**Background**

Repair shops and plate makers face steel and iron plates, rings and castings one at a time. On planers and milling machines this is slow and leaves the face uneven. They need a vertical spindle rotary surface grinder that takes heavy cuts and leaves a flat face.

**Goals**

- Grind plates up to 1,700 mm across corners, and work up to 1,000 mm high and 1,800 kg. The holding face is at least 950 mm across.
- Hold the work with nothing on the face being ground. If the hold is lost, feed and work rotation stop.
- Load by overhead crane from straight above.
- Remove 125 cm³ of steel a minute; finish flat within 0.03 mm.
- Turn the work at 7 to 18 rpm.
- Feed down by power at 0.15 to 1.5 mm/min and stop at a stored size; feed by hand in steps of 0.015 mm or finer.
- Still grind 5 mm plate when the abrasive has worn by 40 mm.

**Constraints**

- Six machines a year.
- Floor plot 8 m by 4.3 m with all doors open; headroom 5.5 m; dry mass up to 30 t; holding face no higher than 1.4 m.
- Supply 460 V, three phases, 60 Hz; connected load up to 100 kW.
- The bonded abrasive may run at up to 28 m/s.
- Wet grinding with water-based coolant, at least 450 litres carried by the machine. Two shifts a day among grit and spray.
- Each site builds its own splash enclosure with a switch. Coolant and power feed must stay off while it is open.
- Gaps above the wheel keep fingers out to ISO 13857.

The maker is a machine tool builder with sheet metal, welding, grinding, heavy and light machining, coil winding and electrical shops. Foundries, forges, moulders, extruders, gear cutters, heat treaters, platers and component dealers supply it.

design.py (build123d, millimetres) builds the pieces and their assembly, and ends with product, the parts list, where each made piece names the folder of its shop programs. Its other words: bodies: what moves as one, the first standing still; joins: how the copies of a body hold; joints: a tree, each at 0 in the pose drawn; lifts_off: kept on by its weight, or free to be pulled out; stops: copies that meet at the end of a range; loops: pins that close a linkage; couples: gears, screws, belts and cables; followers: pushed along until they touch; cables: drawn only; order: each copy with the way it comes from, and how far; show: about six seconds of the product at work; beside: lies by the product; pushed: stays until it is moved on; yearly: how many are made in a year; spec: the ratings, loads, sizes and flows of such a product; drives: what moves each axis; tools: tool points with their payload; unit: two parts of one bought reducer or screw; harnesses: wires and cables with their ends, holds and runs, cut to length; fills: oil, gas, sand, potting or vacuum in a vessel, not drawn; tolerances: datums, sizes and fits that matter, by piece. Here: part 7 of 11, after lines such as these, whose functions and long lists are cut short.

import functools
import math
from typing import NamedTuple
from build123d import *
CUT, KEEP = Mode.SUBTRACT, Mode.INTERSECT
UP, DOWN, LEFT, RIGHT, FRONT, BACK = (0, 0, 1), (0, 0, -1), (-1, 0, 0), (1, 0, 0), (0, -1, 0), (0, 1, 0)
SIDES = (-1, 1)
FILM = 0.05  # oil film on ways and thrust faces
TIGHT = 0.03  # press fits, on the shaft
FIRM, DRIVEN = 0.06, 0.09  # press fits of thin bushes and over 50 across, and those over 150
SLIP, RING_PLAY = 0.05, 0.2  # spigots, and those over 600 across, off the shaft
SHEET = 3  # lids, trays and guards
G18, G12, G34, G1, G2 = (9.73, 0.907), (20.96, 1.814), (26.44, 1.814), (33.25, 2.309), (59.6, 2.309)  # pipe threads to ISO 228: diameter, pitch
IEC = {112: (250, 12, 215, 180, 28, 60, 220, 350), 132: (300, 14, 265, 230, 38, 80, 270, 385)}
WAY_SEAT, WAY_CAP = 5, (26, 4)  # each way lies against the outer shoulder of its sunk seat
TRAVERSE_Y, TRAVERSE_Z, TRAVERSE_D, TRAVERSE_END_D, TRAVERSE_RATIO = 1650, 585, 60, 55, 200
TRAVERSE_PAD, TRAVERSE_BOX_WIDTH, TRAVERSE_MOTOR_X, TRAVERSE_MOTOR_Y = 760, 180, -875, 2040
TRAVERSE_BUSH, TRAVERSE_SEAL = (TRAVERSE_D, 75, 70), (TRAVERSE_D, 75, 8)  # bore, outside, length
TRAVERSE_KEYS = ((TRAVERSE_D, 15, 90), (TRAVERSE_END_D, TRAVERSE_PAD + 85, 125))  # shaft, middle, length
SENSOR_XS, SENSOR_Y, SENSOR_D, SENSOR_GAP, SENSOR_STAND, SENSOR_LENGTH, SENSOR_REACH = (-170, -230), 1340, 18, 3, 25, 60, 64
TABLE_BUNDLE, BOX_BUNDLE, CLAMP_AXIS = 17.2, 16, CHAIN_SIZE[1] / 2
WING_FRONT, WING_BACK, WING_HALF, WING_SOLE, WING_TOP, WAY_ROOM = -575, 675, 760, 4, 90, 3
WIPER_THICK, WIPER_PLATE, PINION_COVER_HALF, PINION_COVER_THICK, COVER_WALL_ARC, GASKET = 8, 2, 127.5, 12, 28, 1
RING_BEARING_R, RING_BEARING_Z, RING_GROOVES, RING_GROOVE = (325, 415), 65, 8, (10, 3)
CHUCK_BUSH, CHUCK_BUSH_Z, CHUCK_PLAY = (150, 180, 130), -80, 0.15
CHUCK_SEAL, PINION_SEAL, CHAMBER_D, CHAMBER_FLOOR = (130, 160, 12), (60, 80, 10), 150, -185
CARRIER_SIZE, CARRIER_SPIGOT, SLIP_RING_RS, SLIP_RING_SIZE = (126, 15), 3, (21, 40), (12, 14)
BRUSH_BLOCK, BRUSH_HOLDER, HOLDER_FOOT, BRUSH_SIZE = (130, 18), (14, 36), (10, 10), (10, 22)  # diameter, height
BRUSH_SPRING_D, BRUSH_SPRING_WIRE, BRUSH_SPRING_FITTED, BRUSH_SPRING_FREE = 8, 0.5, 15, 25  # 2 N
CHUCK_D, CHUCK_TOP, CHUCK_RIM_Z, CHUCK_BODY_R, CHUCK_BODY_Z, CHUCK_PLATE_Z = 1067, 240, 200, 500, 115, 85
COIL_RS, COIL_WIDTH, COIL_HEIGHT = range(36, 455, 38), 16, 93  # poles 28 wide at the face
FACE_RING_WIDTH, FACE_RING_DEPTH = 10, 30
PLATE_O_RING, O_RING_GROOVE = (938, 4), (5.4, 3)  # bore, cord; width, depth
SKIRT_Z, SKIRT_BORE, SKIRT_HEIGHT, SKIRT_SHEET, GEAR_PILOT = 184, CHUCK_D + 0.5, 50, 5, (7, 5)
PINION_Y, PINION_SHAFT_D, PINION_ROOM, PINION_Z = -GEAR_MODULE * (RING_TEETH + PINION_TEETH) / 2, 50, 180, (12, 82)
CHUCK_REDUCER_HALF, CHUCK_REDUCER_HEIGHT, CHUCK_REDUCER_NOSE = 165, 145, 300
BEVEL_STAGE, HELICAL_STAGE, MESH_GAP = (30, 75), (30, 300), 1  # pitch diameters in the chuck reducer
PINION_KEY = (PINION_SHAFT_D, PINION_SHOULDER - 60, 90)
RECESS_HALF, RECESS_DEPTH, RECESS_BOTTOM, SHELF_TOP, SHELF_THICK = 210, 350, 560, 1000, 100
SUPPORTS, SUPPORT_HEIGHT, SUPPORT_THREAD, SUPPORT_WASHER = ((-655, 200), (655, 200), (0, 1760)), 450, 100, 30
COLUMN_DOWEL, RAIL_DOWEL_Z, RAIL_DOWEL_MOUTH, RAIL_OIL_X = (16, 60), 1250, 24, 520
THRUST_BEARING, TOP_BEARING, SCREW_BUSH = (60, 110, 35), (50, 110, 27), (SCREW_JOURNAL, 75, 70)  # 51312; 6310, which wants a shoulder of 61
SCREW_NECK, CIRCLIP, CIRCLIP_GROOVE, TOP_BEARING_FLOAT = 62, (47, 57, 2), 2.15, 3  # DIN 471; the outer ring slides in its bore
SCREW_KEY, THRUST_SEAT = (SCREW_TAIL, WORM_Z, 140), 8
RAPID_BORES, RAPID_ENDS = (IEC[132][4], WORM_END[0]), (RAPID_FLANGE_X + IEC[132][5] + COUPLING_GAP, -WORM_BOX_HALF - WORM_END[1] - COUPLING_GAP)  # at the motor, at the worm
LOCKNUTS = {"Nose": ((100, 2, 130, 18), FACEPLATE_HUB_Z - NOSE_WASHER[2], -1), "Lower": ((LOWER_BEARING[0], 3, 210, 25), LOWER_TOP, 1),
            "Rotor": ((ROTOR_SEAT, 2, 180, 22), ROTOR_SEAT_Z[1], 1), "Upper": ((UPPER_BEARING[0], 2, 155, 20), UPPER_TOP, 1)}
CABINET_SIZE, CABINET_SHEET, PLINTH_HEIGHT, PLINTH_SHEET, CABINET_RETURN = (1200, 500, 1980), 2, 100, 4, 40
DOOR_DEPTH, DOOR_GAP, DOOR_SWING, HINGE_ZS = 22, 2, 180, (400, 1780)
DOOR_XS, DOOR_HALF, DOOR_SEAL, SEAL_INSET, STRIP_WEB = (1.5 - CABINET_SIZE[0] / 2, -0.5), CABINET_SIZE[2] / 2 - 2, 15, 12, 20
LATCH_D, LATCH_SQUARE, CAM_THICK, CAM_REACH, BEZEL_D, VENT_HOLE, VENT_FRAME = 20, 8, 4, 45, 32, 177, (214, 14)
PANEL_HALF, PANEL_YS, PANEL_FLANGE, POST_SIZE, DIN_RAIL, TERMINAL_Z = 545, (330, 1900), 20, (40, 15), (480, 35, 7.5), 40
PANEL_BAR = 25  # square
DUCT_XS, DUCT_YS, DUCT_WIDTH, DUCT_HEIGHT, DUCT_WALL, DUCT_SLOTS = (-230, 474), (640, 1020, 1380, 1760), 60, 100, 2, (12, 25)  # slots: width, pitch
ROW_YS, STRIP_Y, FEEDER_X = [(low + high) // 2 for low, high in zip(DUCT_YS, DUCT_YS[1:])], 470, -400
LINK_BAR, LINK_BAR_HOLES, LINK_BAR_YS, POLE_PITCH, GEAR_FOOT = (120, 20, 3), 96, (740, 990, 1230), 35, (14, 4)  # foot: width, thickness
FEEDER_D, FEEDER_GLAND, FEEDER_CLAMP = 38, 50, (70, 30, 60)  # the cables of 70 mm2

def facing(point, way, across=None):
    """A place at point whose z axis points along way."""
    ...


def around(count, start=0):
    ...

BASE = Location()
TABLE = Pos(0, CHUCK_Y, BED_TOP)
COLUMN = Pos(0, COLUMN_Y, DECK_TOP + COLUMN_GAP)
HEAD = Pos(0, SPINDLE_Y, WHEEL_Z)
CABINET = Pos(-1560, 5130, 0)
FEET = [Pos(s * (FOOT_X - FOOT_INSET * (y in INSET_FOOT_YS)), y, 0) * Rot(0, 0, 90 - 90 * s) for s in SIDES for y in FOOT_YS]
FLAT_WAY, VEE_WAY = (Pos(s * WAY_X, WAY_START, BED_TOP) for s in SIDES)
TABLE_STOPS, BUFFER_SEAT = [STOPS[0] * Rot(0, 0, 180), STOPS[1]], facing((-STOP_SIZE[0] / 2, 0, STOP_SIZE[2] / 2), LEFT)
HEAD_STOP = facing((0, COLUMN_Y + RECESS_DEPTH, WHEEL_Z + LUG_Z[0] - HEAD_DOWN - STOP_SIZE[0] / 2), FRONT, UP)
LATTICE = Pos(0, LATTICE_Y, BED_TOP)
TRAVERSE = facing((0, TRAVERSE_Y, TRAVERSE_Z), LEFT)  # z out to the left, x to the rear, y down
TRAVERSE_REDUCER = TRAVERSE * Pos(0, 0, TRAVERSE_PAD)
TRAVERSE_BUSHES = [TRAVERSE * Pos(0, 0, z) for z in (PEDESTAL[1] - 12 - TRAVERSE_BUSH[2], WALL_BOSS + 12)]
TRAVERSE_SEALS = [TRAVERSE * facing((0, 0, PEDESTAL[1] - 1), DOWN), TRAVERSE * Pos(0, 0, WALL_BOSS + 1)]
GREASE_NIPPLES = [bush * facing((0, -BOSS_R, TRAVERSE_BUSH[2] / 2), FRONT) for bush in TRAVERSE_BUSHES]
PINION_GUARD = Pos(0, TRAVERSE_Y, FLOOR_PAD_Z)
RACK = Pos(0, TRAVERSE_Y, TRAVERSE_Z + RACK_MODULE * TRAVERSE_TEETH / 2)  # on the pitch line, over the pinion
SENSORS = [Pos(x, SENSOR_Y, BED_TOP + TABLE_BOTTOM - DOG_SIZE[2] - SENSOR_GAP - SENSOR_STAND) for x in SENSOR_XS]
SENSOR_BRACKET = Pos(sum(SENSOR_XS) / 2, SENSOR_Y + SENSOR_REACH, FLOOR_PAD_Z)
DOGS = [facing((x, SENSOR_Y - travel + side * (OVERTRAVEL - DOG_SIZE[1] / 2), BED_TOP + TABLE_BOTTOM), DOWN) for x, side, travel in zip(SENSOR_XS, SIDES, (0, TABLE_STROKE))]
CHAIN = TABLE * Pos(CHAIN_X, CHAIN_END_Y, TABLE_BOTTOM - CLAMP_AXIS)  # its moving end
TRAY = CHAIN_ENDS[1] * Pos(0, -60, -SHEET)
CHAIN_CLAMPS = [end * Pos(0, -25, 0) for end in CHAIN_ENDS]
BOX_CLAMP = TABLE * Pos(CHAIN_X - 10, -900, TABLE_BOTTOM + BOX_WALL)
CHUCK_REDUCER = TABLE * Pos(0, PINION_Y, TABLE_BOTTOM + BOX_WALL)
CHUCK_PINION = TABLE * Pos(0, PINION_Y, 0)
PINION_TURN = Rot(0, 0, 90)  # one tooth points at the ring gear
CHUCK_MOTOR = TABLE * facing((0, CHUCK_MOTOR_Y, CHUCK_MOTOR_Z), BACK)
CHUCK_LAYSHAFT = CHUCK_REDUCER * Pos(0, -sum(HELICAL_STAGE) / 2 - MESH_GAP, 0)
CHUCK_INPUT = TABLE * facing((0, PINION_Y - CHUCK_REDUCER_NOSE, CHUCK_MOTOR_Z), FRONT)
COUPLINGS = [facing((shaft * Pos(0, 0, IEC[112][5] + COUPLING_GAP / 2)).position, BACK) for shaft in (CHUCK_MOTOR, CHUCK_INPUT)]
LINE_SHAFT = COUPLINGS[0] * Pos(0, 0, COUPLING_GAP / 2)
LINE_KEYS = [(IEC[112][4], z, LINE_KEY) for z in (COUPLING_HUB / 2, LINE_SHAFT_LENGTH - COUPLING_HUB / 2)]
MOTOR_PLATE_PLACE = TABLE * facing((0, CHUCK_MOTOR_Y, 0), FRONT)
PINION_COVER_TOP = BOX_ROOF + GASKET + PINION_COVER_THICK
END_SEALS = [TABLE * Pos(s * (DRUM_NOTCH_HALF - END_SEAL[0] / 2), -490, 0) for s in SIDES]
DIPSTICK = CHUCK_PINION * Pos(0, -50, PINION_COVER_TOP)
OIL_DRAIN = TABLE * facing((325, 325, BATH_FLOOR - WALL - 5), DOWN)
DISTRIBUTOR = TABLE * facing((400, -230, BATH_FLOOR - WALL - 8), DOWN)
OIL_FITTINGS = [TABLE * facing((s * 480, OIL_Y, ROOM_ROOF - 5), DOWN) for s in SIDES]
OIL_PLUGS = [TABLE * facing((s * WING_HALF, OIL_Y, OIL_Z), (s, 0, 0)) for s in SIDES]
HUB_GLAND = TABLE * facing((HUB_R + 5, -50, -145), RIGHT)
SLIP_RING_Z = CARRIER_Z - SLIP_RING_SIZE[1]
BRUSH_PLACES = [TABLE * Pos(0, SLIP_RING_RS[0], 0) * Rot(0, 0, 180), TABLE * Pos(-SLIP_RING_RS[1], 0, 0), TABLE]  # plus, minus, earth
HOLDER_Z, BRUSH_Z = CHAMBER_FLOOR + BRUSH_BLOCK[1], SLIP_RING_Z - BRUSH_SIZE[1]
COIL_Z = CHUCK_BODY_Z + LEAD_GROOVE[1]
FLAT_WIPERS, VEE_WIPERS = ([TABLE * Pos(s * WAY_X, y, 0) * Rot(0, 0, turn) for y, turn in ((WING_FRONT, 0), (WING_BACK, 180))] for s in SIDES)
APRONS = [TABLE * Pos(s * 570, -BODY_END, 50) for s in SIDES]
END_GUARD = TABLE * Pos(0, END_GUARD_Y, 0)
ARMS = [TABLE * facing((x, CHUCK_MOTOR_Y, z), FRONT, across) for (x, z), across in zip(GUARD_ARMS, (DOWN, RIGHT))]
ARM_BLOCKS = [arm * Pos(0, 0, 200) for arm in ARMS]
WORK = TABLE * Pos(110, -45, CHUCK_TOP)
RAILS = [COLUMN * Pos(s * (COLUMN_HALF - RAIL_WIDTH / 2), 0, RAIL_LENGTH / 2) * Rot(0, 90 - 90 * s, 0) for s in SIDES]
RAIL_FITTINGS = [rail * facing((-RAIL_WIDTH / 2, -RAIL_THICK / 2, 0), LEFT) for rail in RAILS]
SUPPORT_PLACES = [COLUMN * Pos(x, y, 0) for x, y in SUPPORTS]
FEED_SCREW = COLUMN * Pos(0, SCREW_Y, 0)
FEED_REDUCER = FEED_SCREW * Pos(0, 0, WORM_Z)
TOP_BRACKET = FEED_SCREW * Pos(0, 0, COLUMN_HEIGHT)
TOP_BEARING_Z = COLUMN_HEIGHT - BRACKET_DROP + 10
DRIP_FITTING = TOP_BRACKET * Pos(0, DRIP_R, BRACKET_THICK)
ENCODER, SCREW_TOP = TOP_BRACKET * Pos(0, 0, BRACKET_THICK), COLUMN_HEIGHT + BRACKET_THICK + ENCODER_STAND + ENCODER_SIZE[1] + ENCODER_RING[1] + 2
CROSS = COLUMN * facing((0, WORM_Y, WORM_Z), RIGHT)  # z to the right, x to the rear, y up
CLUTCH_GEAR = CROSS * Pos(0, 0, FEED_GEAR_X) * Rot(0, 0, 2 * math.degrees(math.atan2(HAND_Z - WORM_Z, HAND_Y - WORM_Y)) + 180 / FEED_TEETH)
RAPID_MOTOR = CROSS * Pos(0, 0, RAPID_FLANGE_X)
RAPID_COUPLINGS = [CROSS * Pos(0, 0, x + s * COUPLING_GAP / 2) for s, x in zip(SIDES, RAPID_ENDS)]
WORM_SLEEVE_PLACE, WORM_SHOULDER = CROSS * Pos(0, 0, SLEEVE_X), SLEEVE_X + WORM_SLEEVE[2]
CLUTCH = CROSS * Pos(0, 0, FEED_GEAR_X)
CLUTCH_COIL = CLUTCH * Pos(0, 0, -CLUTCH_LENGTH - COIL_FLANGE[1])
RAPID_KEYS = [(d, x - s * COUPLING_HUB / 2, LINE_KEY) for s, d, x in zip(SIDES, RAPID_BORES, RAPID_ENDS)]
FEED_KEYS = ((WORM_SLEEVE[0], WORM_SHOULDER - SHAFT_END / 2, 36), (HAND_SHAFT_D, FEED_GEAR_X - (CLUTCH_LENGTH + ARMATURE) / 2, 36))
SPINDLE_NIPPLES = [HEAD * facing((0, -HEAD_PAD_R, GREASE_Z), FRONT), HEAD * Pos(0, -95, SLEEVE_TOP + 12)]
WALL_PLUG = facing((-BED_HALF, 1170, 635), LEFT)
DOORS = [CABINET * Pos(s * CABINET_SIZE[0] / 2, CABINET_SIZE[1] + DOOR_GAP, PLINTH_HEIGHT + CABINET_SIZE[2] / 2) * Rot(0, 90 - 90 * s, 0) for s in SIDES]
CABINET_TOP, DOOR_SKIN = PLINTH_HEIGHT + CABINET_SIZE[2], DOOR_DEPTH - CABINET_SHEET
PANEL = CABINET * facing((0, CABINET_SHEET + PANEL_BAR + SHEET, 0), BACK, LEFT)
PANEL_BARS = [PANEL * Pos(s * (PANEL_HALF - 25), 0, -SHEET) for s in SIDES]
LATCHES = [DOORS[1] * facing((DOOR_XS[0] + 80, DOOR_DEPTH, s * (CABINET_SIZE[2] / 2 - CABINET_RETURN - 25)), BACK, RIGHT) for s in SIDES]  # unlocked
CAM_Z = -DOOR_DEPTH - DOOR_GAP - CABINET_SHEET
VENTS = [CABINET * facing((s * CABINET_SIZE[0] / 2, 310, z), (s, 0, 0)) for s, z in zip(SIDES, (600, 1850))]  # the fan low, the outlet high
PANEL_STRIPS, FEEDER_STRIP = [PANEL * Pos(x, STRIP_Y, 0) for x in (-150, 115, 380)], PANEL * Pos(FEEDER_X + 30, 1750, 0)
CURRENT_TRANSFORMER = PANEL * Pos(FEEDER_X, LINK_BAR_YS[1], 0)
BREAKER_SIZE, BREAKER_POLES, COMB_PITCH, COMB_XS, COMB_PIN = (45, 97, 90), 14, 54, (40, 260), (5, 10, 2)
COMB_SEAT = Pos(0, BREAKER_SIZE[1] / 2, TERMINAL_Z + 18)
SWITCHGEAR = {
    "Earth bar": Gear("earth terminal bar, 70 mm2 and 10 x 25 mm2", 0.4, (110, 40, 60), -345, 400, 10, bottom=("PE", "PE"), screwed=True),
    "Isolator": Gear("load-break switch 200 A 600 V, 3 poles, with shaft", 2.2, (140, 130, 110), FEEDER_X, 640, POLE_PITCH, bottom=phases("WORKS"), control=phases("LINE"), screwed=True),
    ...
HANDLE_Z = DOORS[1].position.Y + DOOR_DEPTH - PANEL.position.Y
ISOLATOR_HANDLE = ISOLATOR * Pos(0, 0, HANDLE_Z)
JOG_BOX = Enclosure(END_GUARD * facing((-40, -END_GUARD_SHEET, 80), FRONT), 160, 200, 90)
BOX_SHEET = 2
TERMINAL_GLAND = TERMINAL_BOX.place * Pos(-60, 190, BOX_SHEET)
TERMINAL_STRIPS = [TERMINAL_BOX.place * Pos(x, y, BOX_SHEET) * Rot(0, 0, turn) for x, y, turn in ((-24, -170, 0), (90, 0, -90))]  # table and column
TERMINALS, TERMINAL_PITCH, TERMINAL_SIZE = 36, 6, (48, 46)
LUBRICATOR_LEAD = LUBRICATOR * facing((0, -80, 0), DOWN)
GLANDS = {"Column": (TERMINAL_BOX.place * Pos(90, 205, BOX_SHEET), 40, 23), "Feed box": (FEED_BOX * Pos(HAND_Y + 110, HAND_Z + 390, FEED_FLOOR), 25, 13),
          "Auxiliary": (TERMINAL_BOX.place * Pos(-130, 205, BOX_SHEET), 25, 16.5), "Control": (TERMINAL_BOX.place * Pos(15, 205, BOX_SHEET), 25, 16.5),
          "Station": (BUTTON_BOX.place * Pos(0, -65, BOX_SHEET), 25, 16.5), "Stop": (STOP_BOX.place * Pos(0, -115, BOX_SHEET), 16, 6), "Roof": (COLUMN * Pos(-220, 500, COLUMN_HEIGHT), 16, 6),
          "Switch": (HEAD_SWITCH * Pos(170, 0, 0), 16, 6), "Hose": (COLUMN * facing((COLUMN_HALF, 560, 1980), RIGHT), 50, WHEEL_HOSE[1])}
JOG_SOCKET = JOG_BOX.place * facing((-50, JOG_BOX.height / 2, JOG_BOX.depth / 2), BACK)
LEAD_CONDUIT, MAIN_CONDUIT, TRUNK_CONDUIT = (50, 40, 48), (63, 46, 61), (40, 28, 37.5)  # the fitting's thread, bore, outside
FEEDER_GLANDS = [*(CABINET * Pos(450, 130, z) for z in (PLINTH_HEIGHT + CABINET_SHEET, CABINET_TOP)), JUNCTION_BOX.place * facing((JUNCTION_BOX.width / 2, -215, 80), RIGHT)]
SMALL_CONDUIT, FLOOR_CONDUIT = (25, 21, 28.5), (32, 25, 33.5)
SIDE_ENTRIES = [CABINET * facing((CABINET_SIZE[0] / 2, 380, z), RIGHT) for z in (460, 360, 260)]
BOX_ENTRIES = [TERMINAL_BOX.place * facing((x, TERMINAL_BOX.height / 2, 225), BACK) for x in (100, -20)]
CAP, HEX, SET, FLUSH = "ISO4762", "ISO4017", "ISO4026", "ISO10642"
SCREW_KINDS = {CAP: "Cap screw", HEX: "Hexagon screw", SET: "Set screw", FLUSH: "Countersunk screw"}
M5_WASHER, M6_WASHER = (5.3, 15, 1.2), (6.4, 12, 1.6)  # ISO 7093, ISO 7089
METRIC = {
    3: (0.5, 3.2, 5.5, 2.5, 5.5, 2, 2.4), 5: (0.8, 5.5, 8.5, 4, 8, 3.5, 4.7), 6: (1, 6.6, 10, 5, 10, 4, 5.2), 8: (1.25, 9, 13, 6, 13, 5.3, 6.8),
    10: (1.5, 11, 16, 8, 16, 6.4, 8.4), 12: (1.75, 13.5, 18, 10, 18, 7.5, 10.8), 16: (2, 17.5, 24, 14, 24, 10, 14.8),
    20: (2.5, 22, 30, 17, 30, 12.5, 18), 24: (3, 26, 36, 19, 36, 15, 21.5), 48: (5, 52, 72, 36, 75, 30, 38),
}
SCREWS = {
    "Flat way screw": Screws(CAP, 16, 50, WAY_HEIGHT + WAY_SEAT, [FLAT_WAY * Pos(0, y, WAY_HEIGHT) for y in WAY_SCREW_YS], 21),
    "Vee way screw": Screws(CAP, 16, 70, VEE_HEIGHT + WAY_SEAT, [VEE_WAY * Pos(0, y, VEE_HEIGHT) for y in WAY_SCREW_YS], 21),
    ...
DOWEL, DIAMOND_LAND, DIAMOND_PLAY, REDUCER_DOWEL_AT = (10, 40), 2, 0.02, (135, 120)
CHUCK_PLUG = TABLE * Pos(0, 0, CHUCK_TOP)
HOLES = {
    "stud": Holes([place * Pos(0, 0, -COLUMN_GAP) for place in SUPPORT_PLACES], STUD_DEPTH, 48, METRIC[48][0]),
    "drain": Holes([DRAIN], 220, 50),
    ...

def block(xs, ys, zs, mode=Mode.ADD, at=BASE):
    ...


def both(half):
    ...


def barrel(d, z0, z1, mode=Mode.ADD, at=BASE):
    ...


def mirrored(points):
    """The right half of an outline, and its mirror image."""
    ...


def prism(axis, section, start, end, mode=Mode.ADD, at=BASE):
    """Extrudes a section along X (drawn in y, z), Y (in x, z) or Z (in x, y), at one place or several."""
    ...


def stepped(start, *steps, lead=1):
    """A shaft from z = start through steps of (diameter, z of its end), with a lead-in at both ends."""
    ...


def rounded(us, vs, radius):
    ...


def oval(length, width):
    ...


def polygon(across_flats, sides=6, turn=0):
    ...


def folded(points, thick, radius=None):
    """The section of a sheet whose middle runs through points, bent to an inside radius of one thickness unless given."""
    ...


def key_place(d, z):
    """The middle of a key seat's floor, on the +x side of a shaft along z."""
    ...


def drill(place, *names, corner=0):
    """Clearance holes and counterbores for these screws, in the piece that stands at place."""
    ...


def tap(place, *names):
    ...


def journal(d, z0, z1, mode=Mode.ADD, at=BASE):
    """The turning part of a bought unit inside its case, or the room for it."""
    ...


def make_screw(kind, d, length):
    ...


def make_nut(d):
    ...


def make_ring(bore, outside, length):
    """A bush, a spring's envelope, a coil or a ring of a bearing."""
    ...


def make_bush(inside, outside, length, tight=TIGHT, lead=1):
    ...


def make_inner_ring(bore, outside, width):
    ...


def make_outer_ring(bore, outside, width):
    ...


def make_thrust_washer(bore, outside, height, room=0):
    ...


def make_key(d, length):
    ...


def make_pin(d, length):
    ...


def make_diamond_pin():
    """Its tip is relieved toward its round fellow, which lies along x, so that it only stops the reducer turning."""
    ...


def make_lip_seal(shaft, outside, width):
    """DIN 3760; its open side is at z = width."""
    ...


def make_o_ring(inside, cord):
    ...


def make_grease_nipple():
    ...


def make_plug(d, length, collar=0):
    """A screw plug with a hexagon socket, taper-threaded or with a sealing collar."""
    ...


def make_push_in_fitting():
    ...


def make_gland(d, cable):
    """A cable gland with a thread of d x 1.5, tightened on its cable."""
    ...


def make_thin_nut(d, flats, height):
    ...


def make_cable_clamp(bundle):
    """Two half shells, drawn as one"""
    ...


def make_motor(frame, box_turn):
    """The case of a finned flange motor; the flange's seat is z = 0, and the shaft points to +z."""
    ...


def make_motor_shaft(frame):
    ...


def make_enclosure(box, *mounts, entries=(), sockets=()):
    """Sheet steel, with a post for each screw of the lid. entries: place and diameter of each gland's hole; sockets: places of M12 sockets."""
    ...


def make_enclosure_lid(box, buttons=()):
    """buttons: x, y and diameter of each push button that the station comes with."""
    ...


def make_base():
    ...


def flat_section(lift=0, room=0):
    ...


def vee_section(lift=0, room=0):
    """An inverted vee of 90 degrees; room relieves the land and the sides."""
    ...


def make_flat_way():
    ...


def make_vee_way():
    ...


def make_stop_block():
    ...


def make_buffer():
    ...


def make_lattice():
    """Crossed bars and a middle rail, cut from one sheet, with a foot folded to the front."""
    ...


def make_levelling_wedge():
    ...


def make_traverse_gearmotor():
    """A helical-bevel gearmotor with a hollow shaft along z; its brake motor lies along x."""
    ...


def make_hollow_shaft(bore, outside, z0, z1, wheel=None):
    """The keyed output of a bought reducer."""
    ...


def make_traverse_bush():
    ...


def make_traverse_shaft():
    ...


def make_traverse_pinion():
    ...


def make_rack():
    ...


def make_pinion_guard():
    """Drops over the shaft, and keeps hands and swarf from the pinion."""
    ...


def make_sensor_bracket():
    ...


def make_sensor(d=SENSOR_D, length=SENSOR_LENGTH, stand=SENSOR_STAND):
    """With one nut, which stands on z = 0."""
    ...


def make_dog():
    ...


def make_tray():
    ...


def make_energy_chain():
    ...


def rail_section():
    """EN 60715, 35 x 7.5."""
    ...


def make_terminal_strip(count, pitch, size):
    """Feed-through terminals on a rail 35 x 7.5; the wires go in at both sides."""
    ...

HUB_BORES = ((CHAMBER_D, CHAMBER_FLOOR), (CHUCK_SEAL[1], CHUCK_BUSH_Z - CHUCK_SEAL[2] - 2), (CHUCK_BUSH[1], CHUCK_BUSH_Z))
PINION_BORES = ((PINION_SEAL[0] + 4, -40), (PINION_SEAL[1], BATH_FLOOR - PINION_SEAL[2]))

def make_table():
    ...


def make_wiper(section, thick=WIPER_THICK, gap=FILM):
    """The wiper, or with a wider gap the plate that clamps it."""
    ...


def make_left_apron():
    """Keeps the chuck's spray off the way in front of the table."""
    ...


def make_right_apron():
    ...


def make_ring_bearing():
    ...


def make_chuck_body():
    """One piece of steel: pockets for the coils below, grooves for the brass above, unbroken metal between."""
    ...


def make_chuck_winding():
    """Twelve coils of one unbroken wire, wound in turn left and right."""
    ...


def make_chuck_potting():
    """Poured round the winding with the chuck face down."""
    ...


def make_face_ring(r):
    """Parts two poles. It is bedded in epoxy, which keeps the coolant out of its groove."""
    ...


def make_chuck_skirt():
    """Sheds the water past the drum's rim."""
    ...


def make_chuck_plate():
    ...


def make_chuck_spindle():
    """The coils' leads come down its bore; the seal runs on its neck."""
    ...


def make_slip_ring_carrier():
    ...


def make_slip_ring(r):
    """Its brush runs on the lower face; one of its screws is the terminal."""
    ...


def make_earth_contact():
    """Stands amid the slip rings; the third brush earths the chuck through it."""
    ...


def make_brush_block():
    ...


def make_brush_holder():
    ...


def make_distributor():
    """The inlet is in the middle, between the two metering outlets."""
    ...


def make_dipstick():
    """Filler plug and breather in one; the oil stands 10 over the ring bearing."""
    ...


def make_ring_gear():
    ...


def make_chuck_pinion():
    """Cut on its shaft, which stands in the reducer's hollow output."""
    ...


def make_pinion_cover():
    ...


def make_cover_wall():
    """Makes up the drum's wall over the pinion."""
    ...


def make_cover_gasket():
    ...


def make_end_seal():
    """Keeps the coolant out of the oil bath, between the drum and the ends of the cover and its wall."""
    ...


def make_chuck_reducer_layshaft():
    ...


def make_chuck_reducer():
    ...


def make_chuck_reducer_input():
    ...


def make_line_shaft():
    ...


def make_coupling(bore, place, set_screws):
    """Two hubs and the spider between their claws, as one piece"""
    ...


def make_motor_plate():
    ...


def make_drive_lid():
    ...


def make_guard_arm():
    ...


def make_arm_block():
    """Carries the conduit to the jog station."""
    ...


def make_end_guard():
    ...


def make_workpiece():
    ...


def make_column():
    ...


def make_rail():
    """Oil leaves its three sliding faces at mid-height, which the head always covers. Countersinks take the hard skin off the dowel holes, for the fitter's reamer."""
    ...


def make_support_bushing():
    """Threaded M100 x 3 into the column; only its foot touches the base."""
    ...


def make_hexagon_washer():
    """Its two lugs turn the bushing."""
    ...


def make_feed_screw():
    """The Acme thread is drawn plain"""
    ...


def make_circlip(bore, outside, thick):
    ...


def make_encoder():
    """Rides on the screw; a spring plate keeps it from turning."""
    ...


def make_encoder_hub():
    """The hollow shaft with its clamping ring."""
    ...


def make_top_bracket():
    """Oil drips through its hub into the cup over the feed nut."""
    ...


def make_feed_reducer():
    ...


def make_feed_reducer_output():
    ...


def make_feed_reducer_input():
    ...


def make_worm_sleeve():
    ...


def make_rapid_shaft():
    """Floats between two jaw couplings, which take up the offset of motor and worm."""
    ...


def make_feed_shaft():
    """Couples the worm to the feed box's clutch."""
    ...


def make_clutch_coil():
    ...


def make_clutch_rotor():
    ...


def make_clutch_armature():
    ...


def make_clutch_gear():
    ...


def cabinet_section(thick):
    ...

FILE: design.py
def make_cabinet_shell():
    place = CABINET * Pos(0, 0, PLINTH_HEIGHT + CABINET_SHEET)
    with BuildPart() as part:
        prism("Z", cabinet_section(CABINET_SHEET), 0, CABINET_SIZE[2] - 2 * CABINET_SHEET)
        prism("Z", rounded(both(VENT_HOLE / 2), both(VENT_HOLE / 2), 3), -CABINET_SHEET, 0, CUT, [place.inverse() * vent for vent in VENTS])
        for entry, (d, _, _) in zip(SIDE_ENTRIES, (TRUNK_CONDUIT, TRUNK_CONDUIT, SMALL_CONDUIT)):
            barrel(d + 0.5, -CABINET_SHEET, 0, CUT, place.inverse() * entry)
        drill(place, "Vent screw")
    return part.part


def make_cabinet_end():
    """The floor. Its lip closes the frame on which the doors seal."""
    x, y, t = CABINET_SIZE[0] / 2, CABINET_SIZE[1], CABINET_SHEET
    lip = x - CABINET_RETURN - t
    with BuildPart() as part:
        prism("Z", mirrored([(x, 0, 2 * t), (x, y, 2 * t), (lip + t, y), (lip + t, y - 3 * t)]), 0, t)
        prism("X", folded([(y - 20, t / 2), (y - t / 2, t / 2), (y - t / 2, CABINET_RETURN)], t), *both(lip))
        barrel(FEEDER_GLAND + 0.5, -t, 0, CUT, (CABINET * Pos(0, 0, PLINTH_HEIGHT)).inverse() * FEEDER_GLANDS[0])
    return part.part


def make_cabinet_roof():
    with BuildPart() as part:
        mirror(make_cabinet_end(), Plane.XY)
    return part.part


def make_cabinet_door():
    """A pan with four folded edges; its hinges are at x = 0."""
    (left, right), t = DOOR_XS, CABINET_SHEET
    skin, gap = DOOR_DEPTH - t / 2, 2 * t
    with BuildPart() as part:
        prism("Z", folded([(left + t / 2, 0), (left + t / 2, skin), (right - t / 2, skin), (right - t / 2, 0)], t), *both(DOOR_HALF - gap))
        prism("X", folded([(y, s * (DOOR_HALF - t / 2)) for y, s in ((0, -1), (skin, -1), (skin, 1), (0, 1))], t), left + gap, right - gap)
        for x in DOOR_XS:
            for z in both(DOOR_HALF):
                block(both(2.5 * t), (0, DOOR_DEPTH), both(2.5 * t), CUT, Pos(x, 0, z))
    return part.part


def make_latch_door():
    with BuildPart() as part:
        add(make_cabinet_door())
        for d, places in ((LATCH_D, LATCHES), (BEZEL_D, [ISOLATOR_HANDLE])):
            barrel(d + 0.5, -CABINET_SHEET, 0, CUT, [DOORS[1].inverse() * place for place in places])
    return part.part


def make_door_strip():
    """The latch door shuts over it, so that the plain door opens second."""
    t, web = CABINET_SHEET, DOOR_XS[0] + STRIP_WEB
    skin, frame = DOOR_SKIN - t / 2, -DOOR_GAP - t / 2
    with BuildPart() as part:
        prism("Z", folded([(web + 25, skin), (web, skin), (web, frame), (DOOR_XS[0] - 36, frame)], t), *both(CABINET_SIZE[2] / 2 - CABINET_RETURN - 2))
    return part.part


def make_door_seal(closed):
    """Sponge strip 30 high, drawn as the shut door squeezes it."""
    (left, right), inner = DOOR_XS, SEAL_INSET + DOOR_SEAL
    with BuildPart() as part:
        prism("Y", rounded((left + SEAL_INSET, right - SEAL_INSET), both(DOOR_HALF - SEAL_INSET), 5), -DOOR_GAP, DOOR_SKIN)
        block((left + inner * closed, right - inner), (-DOOR_GAP, DOOR_SKIN), both(DOOR_HALF - inner), CUT)
    return part.part


def make_panel_bar():
    """Two stiffen the cabinet's back, and carry the mounting plate."""
    with BuildPart() as part:
        block(both(PANEL_BAR / 2), PANEL_YS, (-PANEL_BAR, 0))
        tap(PANEL_BARS[0], "Panel screw")
    return part.part


def make_post():
    """The boss for an earth wire, welded on by its foot."""
    with BuildPart() as part:
        stepped(-POST_SIZE[1], (POST_SIZE[0], 0))
        barrel(SCREWS["Earth screw"].d, -POST_SIZE[1], 0, CUT)
    return part.part


def make_latch_housing():
    with BuildPart() as part:
        stepped(-18, (LATCH_D, 0), (28, 5))
        barrel(12.1, -18, 0, CUT)
        barrel(18.1, 0, 5, CUT)
    return part.part


def make_latch_spindle():
    """A key turns it by its slot."""
    with BuildPart() as part:
        stepped(CAM_Z, (16, -18 - FILM), (12, 0), (18, 5), lead=0.5)
        prism("Z", polygon(LATCH_SQUARE, 4, 45), CAM_Z - CAM_THICK + 0.2, CAM_Z)
        block(both(6), both(1), (2, 5), CUT)
        barrel(5, CAM_Z - CAM_THICK, CAM_Z + 10, CUT)
    return part.part


def make_latch_cam():
    with BuildPart() as part:
        prism("Z", Pos(CAM_REACH / 2 - 5, 0) * oval(CAM_REACH + 10, 20), -CAM_THICK, 0)
        prism("Z", polygon(LATCH_SQUARE + 0.2, 4, 45), -CAM_THICK, 0, CUT)
    return part.part


def make_vent(fan):
    """A louvre over a filter mat, with or without an axial fan behind it."""
    (frame, thick), half = VENT_FRAME, VENT_HOLE / 2 - 1
    with BuildPart() as part:
        prism("Z", rounded(both(frame / 2), both(frame / 2), 8), 0, thick)
        prism("Z", rounded(both(half), both(half), 4), -20, 0)
        prism("X", [(-5, thick), (5, thick), (5, 2), (-5, 2)], *both(half - 4), CUT, list(GridLocations(1, 16, 1, 11)))
        if fan:
            add(Pos(0, 0, -80) * make_ring(150, 162, 60))
            barrel(60, -80, -20)
            for turn in around(6):
                block((25, 78), both(2), (-80, -76), at=turn)
            for d in (80, 104, 128):
                add(Pos(0, 0, -80) * make_ring(d, d + 6, 3))
        tap(VENTS[0], "Vent screw")
    return part.part


PANEL_SCREWS = ("Panel rail screw", "Duct screw", "Switchgear screw", "Current transformer screw")


def make_mounting_plate():
    x, z = PANEL_HALF - SHEET / 2, -SHEET / 2
    with BuildPart() as part:
        prism("Y", folded([(-x, -PANEL_FLANGE), (-x, z), (x, z), (x, -PANEL_FLANGE)], SHEET), *PANEL_YS)
        drill(PANEL, "Panel screw")
        tap(PANEL, *PANEL_SCREWS)
    return part.part


def make_din_rail():
    with BuildPart() as part:
        prism("X", rail_section(), *both(DIN_RAIL[0] / 2))
        prism("Z", oval(15, 5.5), 0, 1, CUT, list(GridLocations(25, 1, 19, 1)))
    return part.part


def make_duct(length, *branches):
    """Slotted wiring duct; the lid hooks under the beads of its fingers, which are broken out where another duct meets it."""
    y, t, top, (slot, pitch) = DUCT_WIDTH / 2, DUCT_WALL, DUCT_HEIGHT, DUCT_SLOTS
    with BuildPart() as part:
        prism("X", mirrored([(y, 0), (y, top - 3), (y + 0.6, top - 3), (y, top), (y - t, top), (y - t, t)]), *both(length / 2))
        prism("Y", mirrored([(slot / 2, 12), (slot / 2, top)]), *both(y + 1), CUT, list(GridLocations(pitch, 1, int(length / pitch), 1)))
        for x in branches:
            block((x - 1.5 * pitch, x + 1.5 * pitch), (0, y + 1), (12, top), CUT)
        prism("Z", oval(9, METRIC[5][1]), 0, t, CUT, list(GridLocations(length / 2 - 50, 1, 3, 1)))
    return part.part


def make_duct_lid(length):
    y = DUCT_WIDTH / 2
    with BuildPart() as part:
        prism("X", mirrored([(y + 0.7, 0), (y + 0.7, -3.1), (y + 0.1, -3.1), (y + 0.7, -7), (y + 2, -7), (y + 2, 1.5)]), *both(length / 2))
    return part.part


def gear_mouth(unit, row):
    """Where the wires of one row of terminals go in."""
    width, height, depth = unit.size
    if row != "control":
        side = 1 if row == "top" else -1
        return facing((0, side * height / 2, TERMINAL_Z), (0, side, 0))
    return facing((width / 2, 15 - height / 2, 60), RIGHT) if unit.x == FEEDER_X else facing((0, height / 4, depth - 8), BACK)


def comb_pins(place, mode=Mode.ADD):
    """Three pins of the comb, or the terminals that squeeze them."""
    width, length, thick = COMB_PIN
    for pole in GridLocations(BREAKER_POLES, 1, 3, 1):
        block(both(width / 2), (-length, 0), both((thick - TIGHT * (mode == CUT)) / 2), mode, place * pole)


def make_comb_busbar():
    with BuildPart() as part:
        prism("X", rounded((0, 26), both(7), 2), *both(COMB_PITCH + BREAKER_SIZE[0] / 2))
        for breaker in GridLocations(COMB_PITCH, 1, 3, 1):
            comb_pins(breaker)
    return part.part


def make_switchgear(name):
    """A housing with a terminal shoulder at each end; it has feet, or clips over a rail."""
    unit = SWITCHGEAR[name]
    (width, height, depth), rail, seat = unit.size, DIN_RAIL[1] / 2, DIN_RAIL[2]
    x, y, shoulder = width / 2, height / 2, max(depth - 22, TERMINAL_Z + 10)
    clip = [(rail + 0.1, seat), (rail + 0.1, seat - 1.1), (rail - 0.6, seat - 1.1), (rail + 0.6, 3), (rail + 2, 3), (rail + 2, seat), (y, seat)]
    with BuildPart() as part:
        prism("X", mirrored([*([(y, 0)] if unit.screwed else clip), (y, shoulder), (y / 2, shoulder), (y / 2, depth, 3)]), -x, x)
        block(both(x - 6), both(y / 2 - 6), (depth - 1, depth), CUT)
        for side, nets in zip(SIDES, (unit.bottom, unit.top)):
            if unit.x == FEEDER_X and not nets:
                for pole in GridLocations(POLE_PITCH, 1, 3, 1):
                    block(both(LINK_BAR[1] / 2 + 2), (side * (y - 28), side * y), (TERMINAL_Z, depth), CUT, pole)
            else:
                count = len(nets) if len(nets) > 2 else max(int(width / unit.pitch) - 1, 3)
                barrel(min(0.6 * unit.pitch, 12), shoulder - 5, shoulder, CUT, [Pos(0, side * (y - 8), 0) * pole for pole in GridLocations(unit.pitch, 1, count, 1)])
        if unit.knob:
            barrel(26, depth - 1, depth + 3)
            prism("Z", oval(26, 7), depth + 3, depth + 12)
            comb_pins(COMB_SEAT, CUT)
        if unit.screwed:
            block(both(x + GEAR_FOOT[0]), both(y), (0, GEAR_FOOT[1]))
            drill(unit.place, "Switchgear screw")
            tap(unit.place, "Link bar screw")
        if name == "Isolator":
            journal(12, depth - 50, depth, CUT)
    return part.part


def make_isolator_shaft():
    """Its blade lies level when the switch is off, and only then leaves the handle's slot."""
    depth = SWITCHGEAR["Isolator"].size[2]
    with BuildPart() as part:
        journal(12, depth - 50, depth)
        prism("Z", polygon(12, 4, 45), depth, HANDLE_Z - 34)
        block(both(6), both(2.5), (HANDLE_Z - 34, HANDLE_Z - 18))
    return part.part


def make_handle_bezel():
    with BuildPart() as part:
        prism("Z", rounded(both(38), both(38), 8), 0, 12)
        barrel(BEZEL_D, -14, 0)
        barrel(16.1, -14, 12, CUT)
    return part.part


def make_isolator_handle():
    with BuildPart() as part:
        stepped(-30, (24, -14 - FILM), (16, 12), (56, 24))
        prism("Z", Pos(20, 0) * oval(96, 20), 24, 48)
        block(both(12), both(2.7), (-30, -17), CUT)
        barrel(8, -10, 10, CUT, facing((45, 0, 36), BACK))  # for a padlock
    return part.part


def make_link_bar():
    length, width, thick = LINK_BAR
    with BuildPart() as part:
        block(both(width / 2), both(length / 2), (0, thick))
        barrel(METRIC[8][1], 0, thick, CUT, list(GridLocations(1, LINK_BAR_HOLES, 1, 2)))
    return part.part


def make_current_transformer():
    with BuildPart() as part:
        prism("Y", mirrored([(37, 0), (37, GEAR_FOOT[1]), (22, GEAR_FOOT[1]), (22, 78, 8)]), -15, 15)
        block(both(LINK_BAR[1] / 2 + 1), both(15), (TERMINAL_Z - 1, TERMINAL_Z + LINK_BAR[2] + 1), CUT)
        drill(CURRENT_TRANSFORMER, "Current transformer screw")
    return part.part


def make_frame_leaf():
    with BuildPart() as part:
        prism("Z", [(-10, -75), (-6, -75), (-6, -18), (20, -18), (20, 6), (13, 6), (13, -11), (-10, -11)], -40, 40)
        for side in SIDES:
            barrel(16, side * 20.1, side * 40)
            block(both(6), (-15, 0), (side * 20.1, side * 40))
        barrel(8, -40, 40, CUT)
    return part.part


def make_door_leaf():
    with BuildPart() as part:
        barrel(16, -20, 20)
        block((-55, 0), (-10, -6), both(20))
        barrel(8.1, -20, 20, CUT)
    return part.part


def like_screws(name):
    """The sets whose screws have the size of this one's."""
    return [other for other in SCREWS if SCREWS[other][:3] == SCREWS[name][:3]]


def screw_piece(name):
    """A screw that several sets share stands in the parts list by its size."""
    kind, d, length = SCREWS[name][:3]
    return name if like_screws(name) == [name] else f"{SCREW_KINDS[kind]} M{d}x{length}"


def screws(piece):
    sets = [SCREWS[name] for name in SCREWS if screw_piece(name) == piece]
    screw = make_screw(*sets[0][:3])
    return [place * Pos(0, 0, -each.sunk) * screw for each in sets for place in each.places]


def copies(piece, places, z=0):
    return [place * Pos(0, 0, z) * piece for place in places]


def keyed(shaft, d, z, length):
    return shaft * key_place(d, z) * make_key(d, length)


def lid_place(box):
    return box.place * Pos(0, 0, box.depth)


def locknut_place(name, z=0):
    _, face, way = LOCKNUTS[name]
    return HEAD * facing((0, 0, face + way * z), (0, 0, way))


def gland(name):
    place, *size = GLANDS[name]
    return place * make_gland(*size)


def gland_entry(name):
    place, d, _ = GLANDS[name]
    return place, d + 0.5


def gland_copy(name):
    """Like glands stand in the parts list by their size."""
    like = [other for other in GLANDS if GLANDS[other][1:] == GLANDS[name][1:]]
    return f"{name} gland-1" if like == [name] else f"Gland M{GLANDS[name][1]}-{like.index(name) + 1}"


def switchgear(name):
    return SWITCHGEAR[name].place * make_switchgear(name)


def locknuts(d, places):
    return copies(make_thin_nut(d, d + 6, 5), places, -BOX_SHEET)


def entries(size, *places):
    return [(place, size + 0.5) for place in places]


STATION_BUTTONS = [(-155, 25, 44), (-155, -35, 29), *((x, y, 29) for x in range(-100, 165, 44) for y in (25, -35))]
JOG_BUTTONS, STOP_BUTTONS = [(0, 45, 44), (0, -30, 29)], [(0, 0, 44)]  # at the loading end the chuck is inched round
TERMINAL_ENTRIES = [(TERMINAL_GLAND, 32.5), *map(gland_entry, ("Column", "Auxiliary", "Control")), (LUBRICATOR_LEAD, 20), *entries(TRUNK_CONDUIT[0], *BOX_ENTRIES)]

if __name__ == "__main__":
    assembly = Compound(children=[
        BASE * make_base(),  # Base-1
        *copies(make_levelling_wedge(), FEET),  # Levelling wedge
        FLAT_WAY * make_flat_way(),  # Flat way-1
        VEE_WAY * make_vee_way(),  # Vee way-1
        *copies(make_pin(WAY_CAP[0] - RING_PLAY, WAY_CAP[1]), SCREWS["Flat way screw"].places + SCREWS["Vee way screw"].places, -WAY_CAP[1] - 0.2),  # Way cap
        *copies(make_stop_block(), [*TABLE_STOPS, HEAD_STOP]),  # Stop block
        *copies(make_buffer(), [stop * BUFFER_SEAT for stop in TABLE_STOPS]),  # Table buffer
        LATTICE * make_lattice(),  # Lattice guard-1
        *copies(make_traverse_bush(), TRAVERSE_BUSHES),  # Traverse bush
        *copies(make_lip_seal(*TRAVERSE_SEAL), TRAVERSE_SEALS),  # Traverse seal
        *copies(make_grease_nipple(), GREASE_NIPPLES + SPINDLE_NIPPLES + HOLES["dresser nipple"].places),  # Grease nipple
        TRAVERSE * make_traverse_shaft(),  # Traverse shaft-1
        TRAVERSE * make_traverse_pinion(),  # Traverse pinion-1
        keyed(TRAVERSE, *TRAVERSE_KEYS[0]),  # Traverse pinion key-1
        keyed(TRAVERSE, *TRAVERSE_KEYS[1]),  # Gearmotor key-1
        TRAVERSE_REDUCER * make_traverse_gearmotor(),  # Traverse gearmotor case-1
        TRAVERSE_REDUCER * make_hollow_shaft(TRAVERSE_END_D, 80, 1, TRAVERSE_BOX_WIDTH - 11),  # Traverse gearmotor output-1
        PINION_GUARD * make_pinion_guard(),  # Pinion guard-1
        SENSOR_BRACKET * make_sensor_bracket(),  # Sensor bracket-1
        *copies(make_sensor(), SENSORS),  # Table limit sensor
        *copies(make_thin_nut(SENSOR_D, 24, 4), SENSORS, -SHEET),  # Sensor nut
        TRAY * make_tray(),  # Cable tray-1
        CHAIN * make_energy_chain(),  # Energy chain-1
        *copies(make_cable_clamp(TABLE_BUNDLE), CHAIN_CLAMPS),  # Cable clamp
        *copies(make_gland(32, 18), HOLES["main gland"].places),  # Main gland
        *copies(make_terminal_strip(TERMINALS, TERMINAL_PITCH, TERMINAL_SIZE), TERMINAL_STRIPS + PANEL_STRIPS),  # Terminal strip

        TABLE * make_table(),  # Table-1
        RACK * make_rack(),  # Rack-1
        *copies(make_pin(*DOWEL), HOLES["rack dowel"].places + HOLES["reducer dowel"].places[:1], -DOWEL[1]),  # Dowel
        HOLES["reducer dowel"].places[1] * Pos(0, 0, -DOWEL[1]) * make_diamond_pin(),  # Diamond pin-1
        *copies(make_dog(), DOGS),  # Table dog
        DISTRIBUTOR * make_distributor(),  # Oil distributor-1
        *copies(make_push_in_fitting(), [*OIL_FITTINGS, *RAIL_FITTINGS, DRIP_FITTING]),  # Oil fitting
        *copies(make_plug(G18[0], 8), OIL_PLUGS),  # Gallery plug
        OIL_DRAIN * make_plug(G12[0], 14, 5),  # Oil drain plug-1
        WALL_PLUG * make_plug(G12[0], 14, 5),  # Oil drain plug-2
        BOX_CLAMP * make_cable_clamp(BOX_BUNDLE),  # Box cable clamp-1
        HUB_GLAND * make_gland(16, 7),  # Hub gland-1
        TABLE * make_brush_block(),  # Brush block-1
        *copies(make_ring(*M6_WASHER), SCREWS["Brush block screw"].places, -M6_WASHER[2]),  # Brush block washer
        *copies(make_brush_holder(), BRUSH_PLACES, HOLDER_Z),  # Brush holder
        *copies(make_ring(BRUSH_SPRING_D - 2 * BRUSH_SPRING_WIRE, BRUSH_SPRING_D, BRUSH_SPRING_FITTED), BRUSH_PLACES, BRUSH_Z - BRUSH_SPRING_FITTED),  # Brush spring
        *copies(make_pin(BRUSH_SIZE[0] - 2 * SLIP, BRUSH_SIZE[1]), BRUSH_PLACES, BRUSH_Z),  # Carbon brush
        TABLE * Pos(0, 0, HUB_BORES[1][1]) * make_lip_seal(*CHUCK_SEAL),  # Chuck seal-1
        CHUCK_PINION * Pos(0, 0, PINION_BORES[1][1]) * make_lip_seal(*PINION_SEAL),  # Pinion seal-1
        *copies(make_wiper(flat_section), FLAT_WIPERS),  # Flat wiper
        *copies(make_wiper(vee_section), VEE_WIPERS),  # Vee wiper
        *copies(make_wiper(flat_section, WIPER_PLATE, WAY_ROOM), [wiper * Pos(0, -WIPER_THICK, 0) for wiper in FLAT_WIPERS]),  # Flat wiper plate
        *copies(make_wiper(vee_section, WIPER_PLATE, WAY_ROOM), [wiper * Pos(0, -WIPER_THICK, 0) for wiper in VEE_WIPERS]),  # Vee wiper plate
        APRONS[0] * make_left_apron(),  # Left apron-1
        APRONS[1] * make_right_apron(),  # Right apron-1
        TABLE * Pos(0, 0, RING_BEARING_Z) * make_ring_bearing(),  # Ring bearing-1
        TABLE * Pos(0, 0, CHUCK_BUSH_Z) * make_bush(*CHUCK_BUSH, DRIVEN),  # Chuck bush-1
        CHUCK_REDUCER * make_chuck_reducer(),  # Chuck reducer case-1
        CHUCK_REDUCER * PINION_TURN * make_hollow_shaft(PINION_SHAFT_D, 75, 10, CHUCK_REDUCER_HEIGHT, HELICAL_STAGE[1]),  # Chuck reducer output-1
        CHUCK_LAYSHAFT * make_chuck_reducer_layshaft(),  # Chuck reducer layshaft-1
        CHUCK_INPUT * make_chuck_reducer_input(),  # Chuck reducer input-1
        CHUCK_PINION * PINION_TURN * make_chuck_pinion(),  # Chuck pinion-1
        keyed(CHUCK_PINION * PINION_TURN, *PINION_KEY),  # Chuck pinion key-1
        CHUCK_PINION * make_pinion_cover(),  # Pinion cover-1
        TABLE * Pos(0, 0, PINION_COVER_TOP) * Rot(0, 0, -90 - COVER_WALL_ARC / 2) * make_cover_wall(),  # Pinion cover wall-1
        CHUCK_PINION * make_cover_gasket(),  # Pinion cover gasket-1
        *copies(make_end_seal(), END_SEALS),  # Cover end seal
        DIPSTICK * make_dipstick(),  # Dipstick-1
        LINE_SHAFT * make_line_shaft(),  # Line shaft-1
        *[keyed(LINE_SHAFT, *key) for key in LINE_KEYS],  # Line shaft key
        *copies(make_coupling(IEC[112][4], COUPLINGS[0], "Line shaft set screw"), COUPLINGS),  # Jaw coupling
        MOTOR_PLATE_PLACE * make_motor_plate(),  # Motor plate-1
        CHUCK_MOTOR * make_motor(112, 180),  # Chuck motor case-1
        CHUCK_MOTOR * make_motor_shaft(112),  # Chuck motor shaft-1
        TABLE * make_drive_lid(),  # Drive lid-1
        *copies(make_guard_arm(), ARMS),  # Guard arm
        *copies(make_arm_block(), ARM_BLOCKS),  # Arm block
        END_GUARD * make_end_guard(),  # End guard-1
        JOG_BOX.place * make_enclosure(JOG_BOX, "Box screw", sockets=[JOG_SOCKET]),  # Jog station box-1
        lid_place(JOG_BOX) * make_enclosure_lid(JOG_BOX, JOG_BUTTONS),  # Jog station lid-1

        TABLE * make_chuck_body(),  # Chuck body-1
        TABLE * Pos(0, 0, COIL_Z) * make_chuck_winding(),  # Chuck winding-1
        TABLE * Pos(0, 0, COIL_Z) * make_chuck_potting(),  # Chuck potting-1

        TABLE * Pos(0, 0, CHUCK_TOP - FACE_RING_DEPTH) * make_face_ring(COIL_RS[0]),  # First face ring-1
        TABLE * Pos(0, 0, CHUCK_TOP - FACE_RING_DEPTH) * make_face_ring(COIL_RS[1]),  # Second face ring-1
        TABLE * Pos(0, 0, CHUCK_TOP - FACE_RING_DEPTH) * make_face_ring(COIL_RS[2]),  # Third face ring-1
        TABLE * Pos(0, 0, CHUCK_TOP - FACE_RING_DEPTH) * make_face_ring(COIL_RS[3]),  # Fourth face ring-1
        TABLE * Pos(0, 0, CHUCK_TOP - FACE_RING_DEPTH) * make_face_ring(COIL_RS[4]),  # Fifth face ring-1
        TABLE * Pos(0, 0, CHUCK_TOP - FACE_RING_DEPTH) * make_face_ring(COIL_RS[5]),  # Sixth face ring-1
        TABLE * Pos(0, 0, CHUCK_TOP - FACE_RING_DEPTH) * make_face_ring(COIL_RS[6]),  # Seventh face ring-1
        TABLE * Pos(0, 0, CHUCK_TOP - FACE_RING_DEPTH) * make_face_ring(COIL_RS[7]),  # Eighth face ring-1
        TABLE * Pos(0, 0, CHUCK_TOP - FACE_RING_DEPTH) * make_face_ring(COIL_RS[8]),  # Ninth face ring-1
        TABLE * Pos(0, 0, CHUCK_TOP - FACE_RING_DEPTH) * make_face_ring(COIL_RS[9]),  # Tenth face ring-1
        TABLE * Pos(0, 0, CHUCK_TOP - FACE_RING_DEPTH) * make_face_ring(COIL_RS[10]),  # Eleventh face ring-1
        TABLE * Pos(0, 0, CHUCK_TOP - FACE_RING_DEPTH) * make_face_ring(COIL_RS[11]),  # Twelfth face ring-1
        TABLE * Pos(0, 0, SKIRT_Z) * make_chuck_skirt(),  # Chuck skirt-1
        TABLE * make_chuck_plate(),  # Chuck plate-1
        TABLE * make_chuck_spindle(),  # Chuck spindle-1
        TABLE * Pos(0, 0, CHUCK_BODY_Z - O_RING_GROOVE[1] / 2) * make_o_ring(*PLATE_O_RING),  # Chuck O-ring-1
        CHUCK_PLUG * Pos(0, 0, -2) * make_screw(SET, 24, 30),  # Chuck eye plug-1
        TABLE * make_slip_ring_carrier(),  # Slip ring carrier-1
        TABLE * Pos(0, 0, SLIP_RING_Z) * make_slip_ring(SLIP_RING_RS[0]),  # Inner slip ring-1
        TABLE * Pos(0, 0, SLIP_RING_Z) * make_slip_ring(SLIP_RING_RS[1]),  # Outer slip ring-1
        TABLE * Pos(0, 0, SLIP_RING_Z) * make_earth_contact(),  # Earth contact-1
        TABLE * make_ring_gear(),  # Ring gear-1
        WORK * make_workpiece(),  # Workpiece-1

        COLUMN * make_column(),  # Column-1
        *copies(make_rail(), RAILS),  # Column rail
        *copies(make_pin(*COLUMN_DOWEL), HOLES["seat dowel"].places, -COLUMN_DOWEL[1] / 2),  # Column dowel
        *copies(make_pin(*COLUMN_DOWEL), HOLES["bracket dowel"].places, -COLUMN_DOWEL[1]),  # Column dowel
        *copies(make_pin(*DOWEL), HOLES["box dowel"].places + HOLES["lid dowel"].places, -DOWEL[1]),  # Dowel
        *copies(make_support_bushing(), SUPPORT_PLACES),  # Support bushing
        *copies(make_hexagon_washer(), SUPPORT_PLACES, SUPPORT_HEIGHT),  # Hexagon washer
        *copies(make_screw("ROD", 48, 600), SUPPORT_PLACES, SUPPORT_HEIGHT + 75),  # Column stud
        *copies(make_nut(48), SUPPORT_PLACES, SUPPORT_HEIGHT + SUPPORT_WASHER),  # Column nut
        FEED_REDUCER * make_feed_reducer(),  # Feed reducer case-1
        FEED_REDUCER * make_feed_reducer_output(),  # Feed reducer output-1
        CROSS * make_feed_reducer_input(),  # Feed reducer input-1
        FEED_SCREW * Pos(0, 0, SHELF_TOP - SCREW_BUSH[2] - 2) * make_bush(*SCREW_BUSH, FIRM),  # Screw bush-1
        FEED_SCREW * Pos(0, 0, SHELF_TOP) * make_thrust_washer(*THRUST_BEARING, 2),  # Thrust bearing housing ring-1
        FEED_SCREW * facing((0, 0, SHELF_TOP + THRUST_BEARING[2]), DOWN) * make_thrust_washer(*THRUST_BEARING),  # Thrust bearing shaft ring-1
        FEED_SCREW * make_feed_screw(),  # Feed screw-1
        keyed(FEED_SCREW, *SCREW_KEY),  # Feed screw key-1
        FEED_SCREW * Pos(0, 0, TOP_BEARING_Z) * make_inner_ring(*TOP_BEARING),  # Top bearing inner ring-1
        FEED_SCREW * Pos(0, 0, TOP_BEARING_Z) * make_outer_ring(*TOP_BEARING),  # Top bearing outer ring-1
        FEED_SCREW * Pos(0, 0, TOP_BEARING_Z + TOP_BEARING[2]) * make_circlip(*CIRCLIP),  # Top bearing circlip-1
        ENCODER * make_encoder(),  # Feed encoder case-1
        ENCODER * make_encoder_hub(),  # Feed encoder hub-1
        TOP_BRACKET * make_top_bracket(),  # Top bracket-1
        CROSS * make_rapid_shaft(),  # Rapid shaft-1
        RAPID_MOTOR * make_motor(132, -90),  # Rapid motor case-1
        RAPID_MOTOR * make_motor_shaft(132),  # Rapid motor shaft-1
        RAPID_COUPLINGS[0] * make_coupling(RAPID_BORES[0], RAPID_COUPLINGS[0], "Rapid coupling set screw"),  # Motor coupling-1
        RAPID_COUPLINGS[1] * make_coupling(RAPID_BORES[1], RAPID_COUPLINGS[1], "Rapid coupling set screw"),  # Worm coupling-1
        WORM_SLEEVE_PLACE * make_worm_sleeve(),  # Worm sleeve-1
        CROSS * make_feed_shaft(),  # Feed shaft-1
        keyed(CROSS, *RAPID_KEYS[0]),  # Motor coupling key-1
        keyed(CROSS, *RAPID_KEYS[1]),  # Line shaft key-3
        *[keyed(CROSS, *key) for key in FEED_KEYS],  # Feed key
        CLUTCH_COIL * make_clutch_coil(),  # Feed clutch coil-1
        CLUTCH * make_clutch_rotor(),  # Feed clutch rotor-1
        CLUTCH * make_clutch_armature(),  # Feed clutch armature-1
        CLUTCH_GEAR * make_clutch_gear(),  # Clutch gear-1
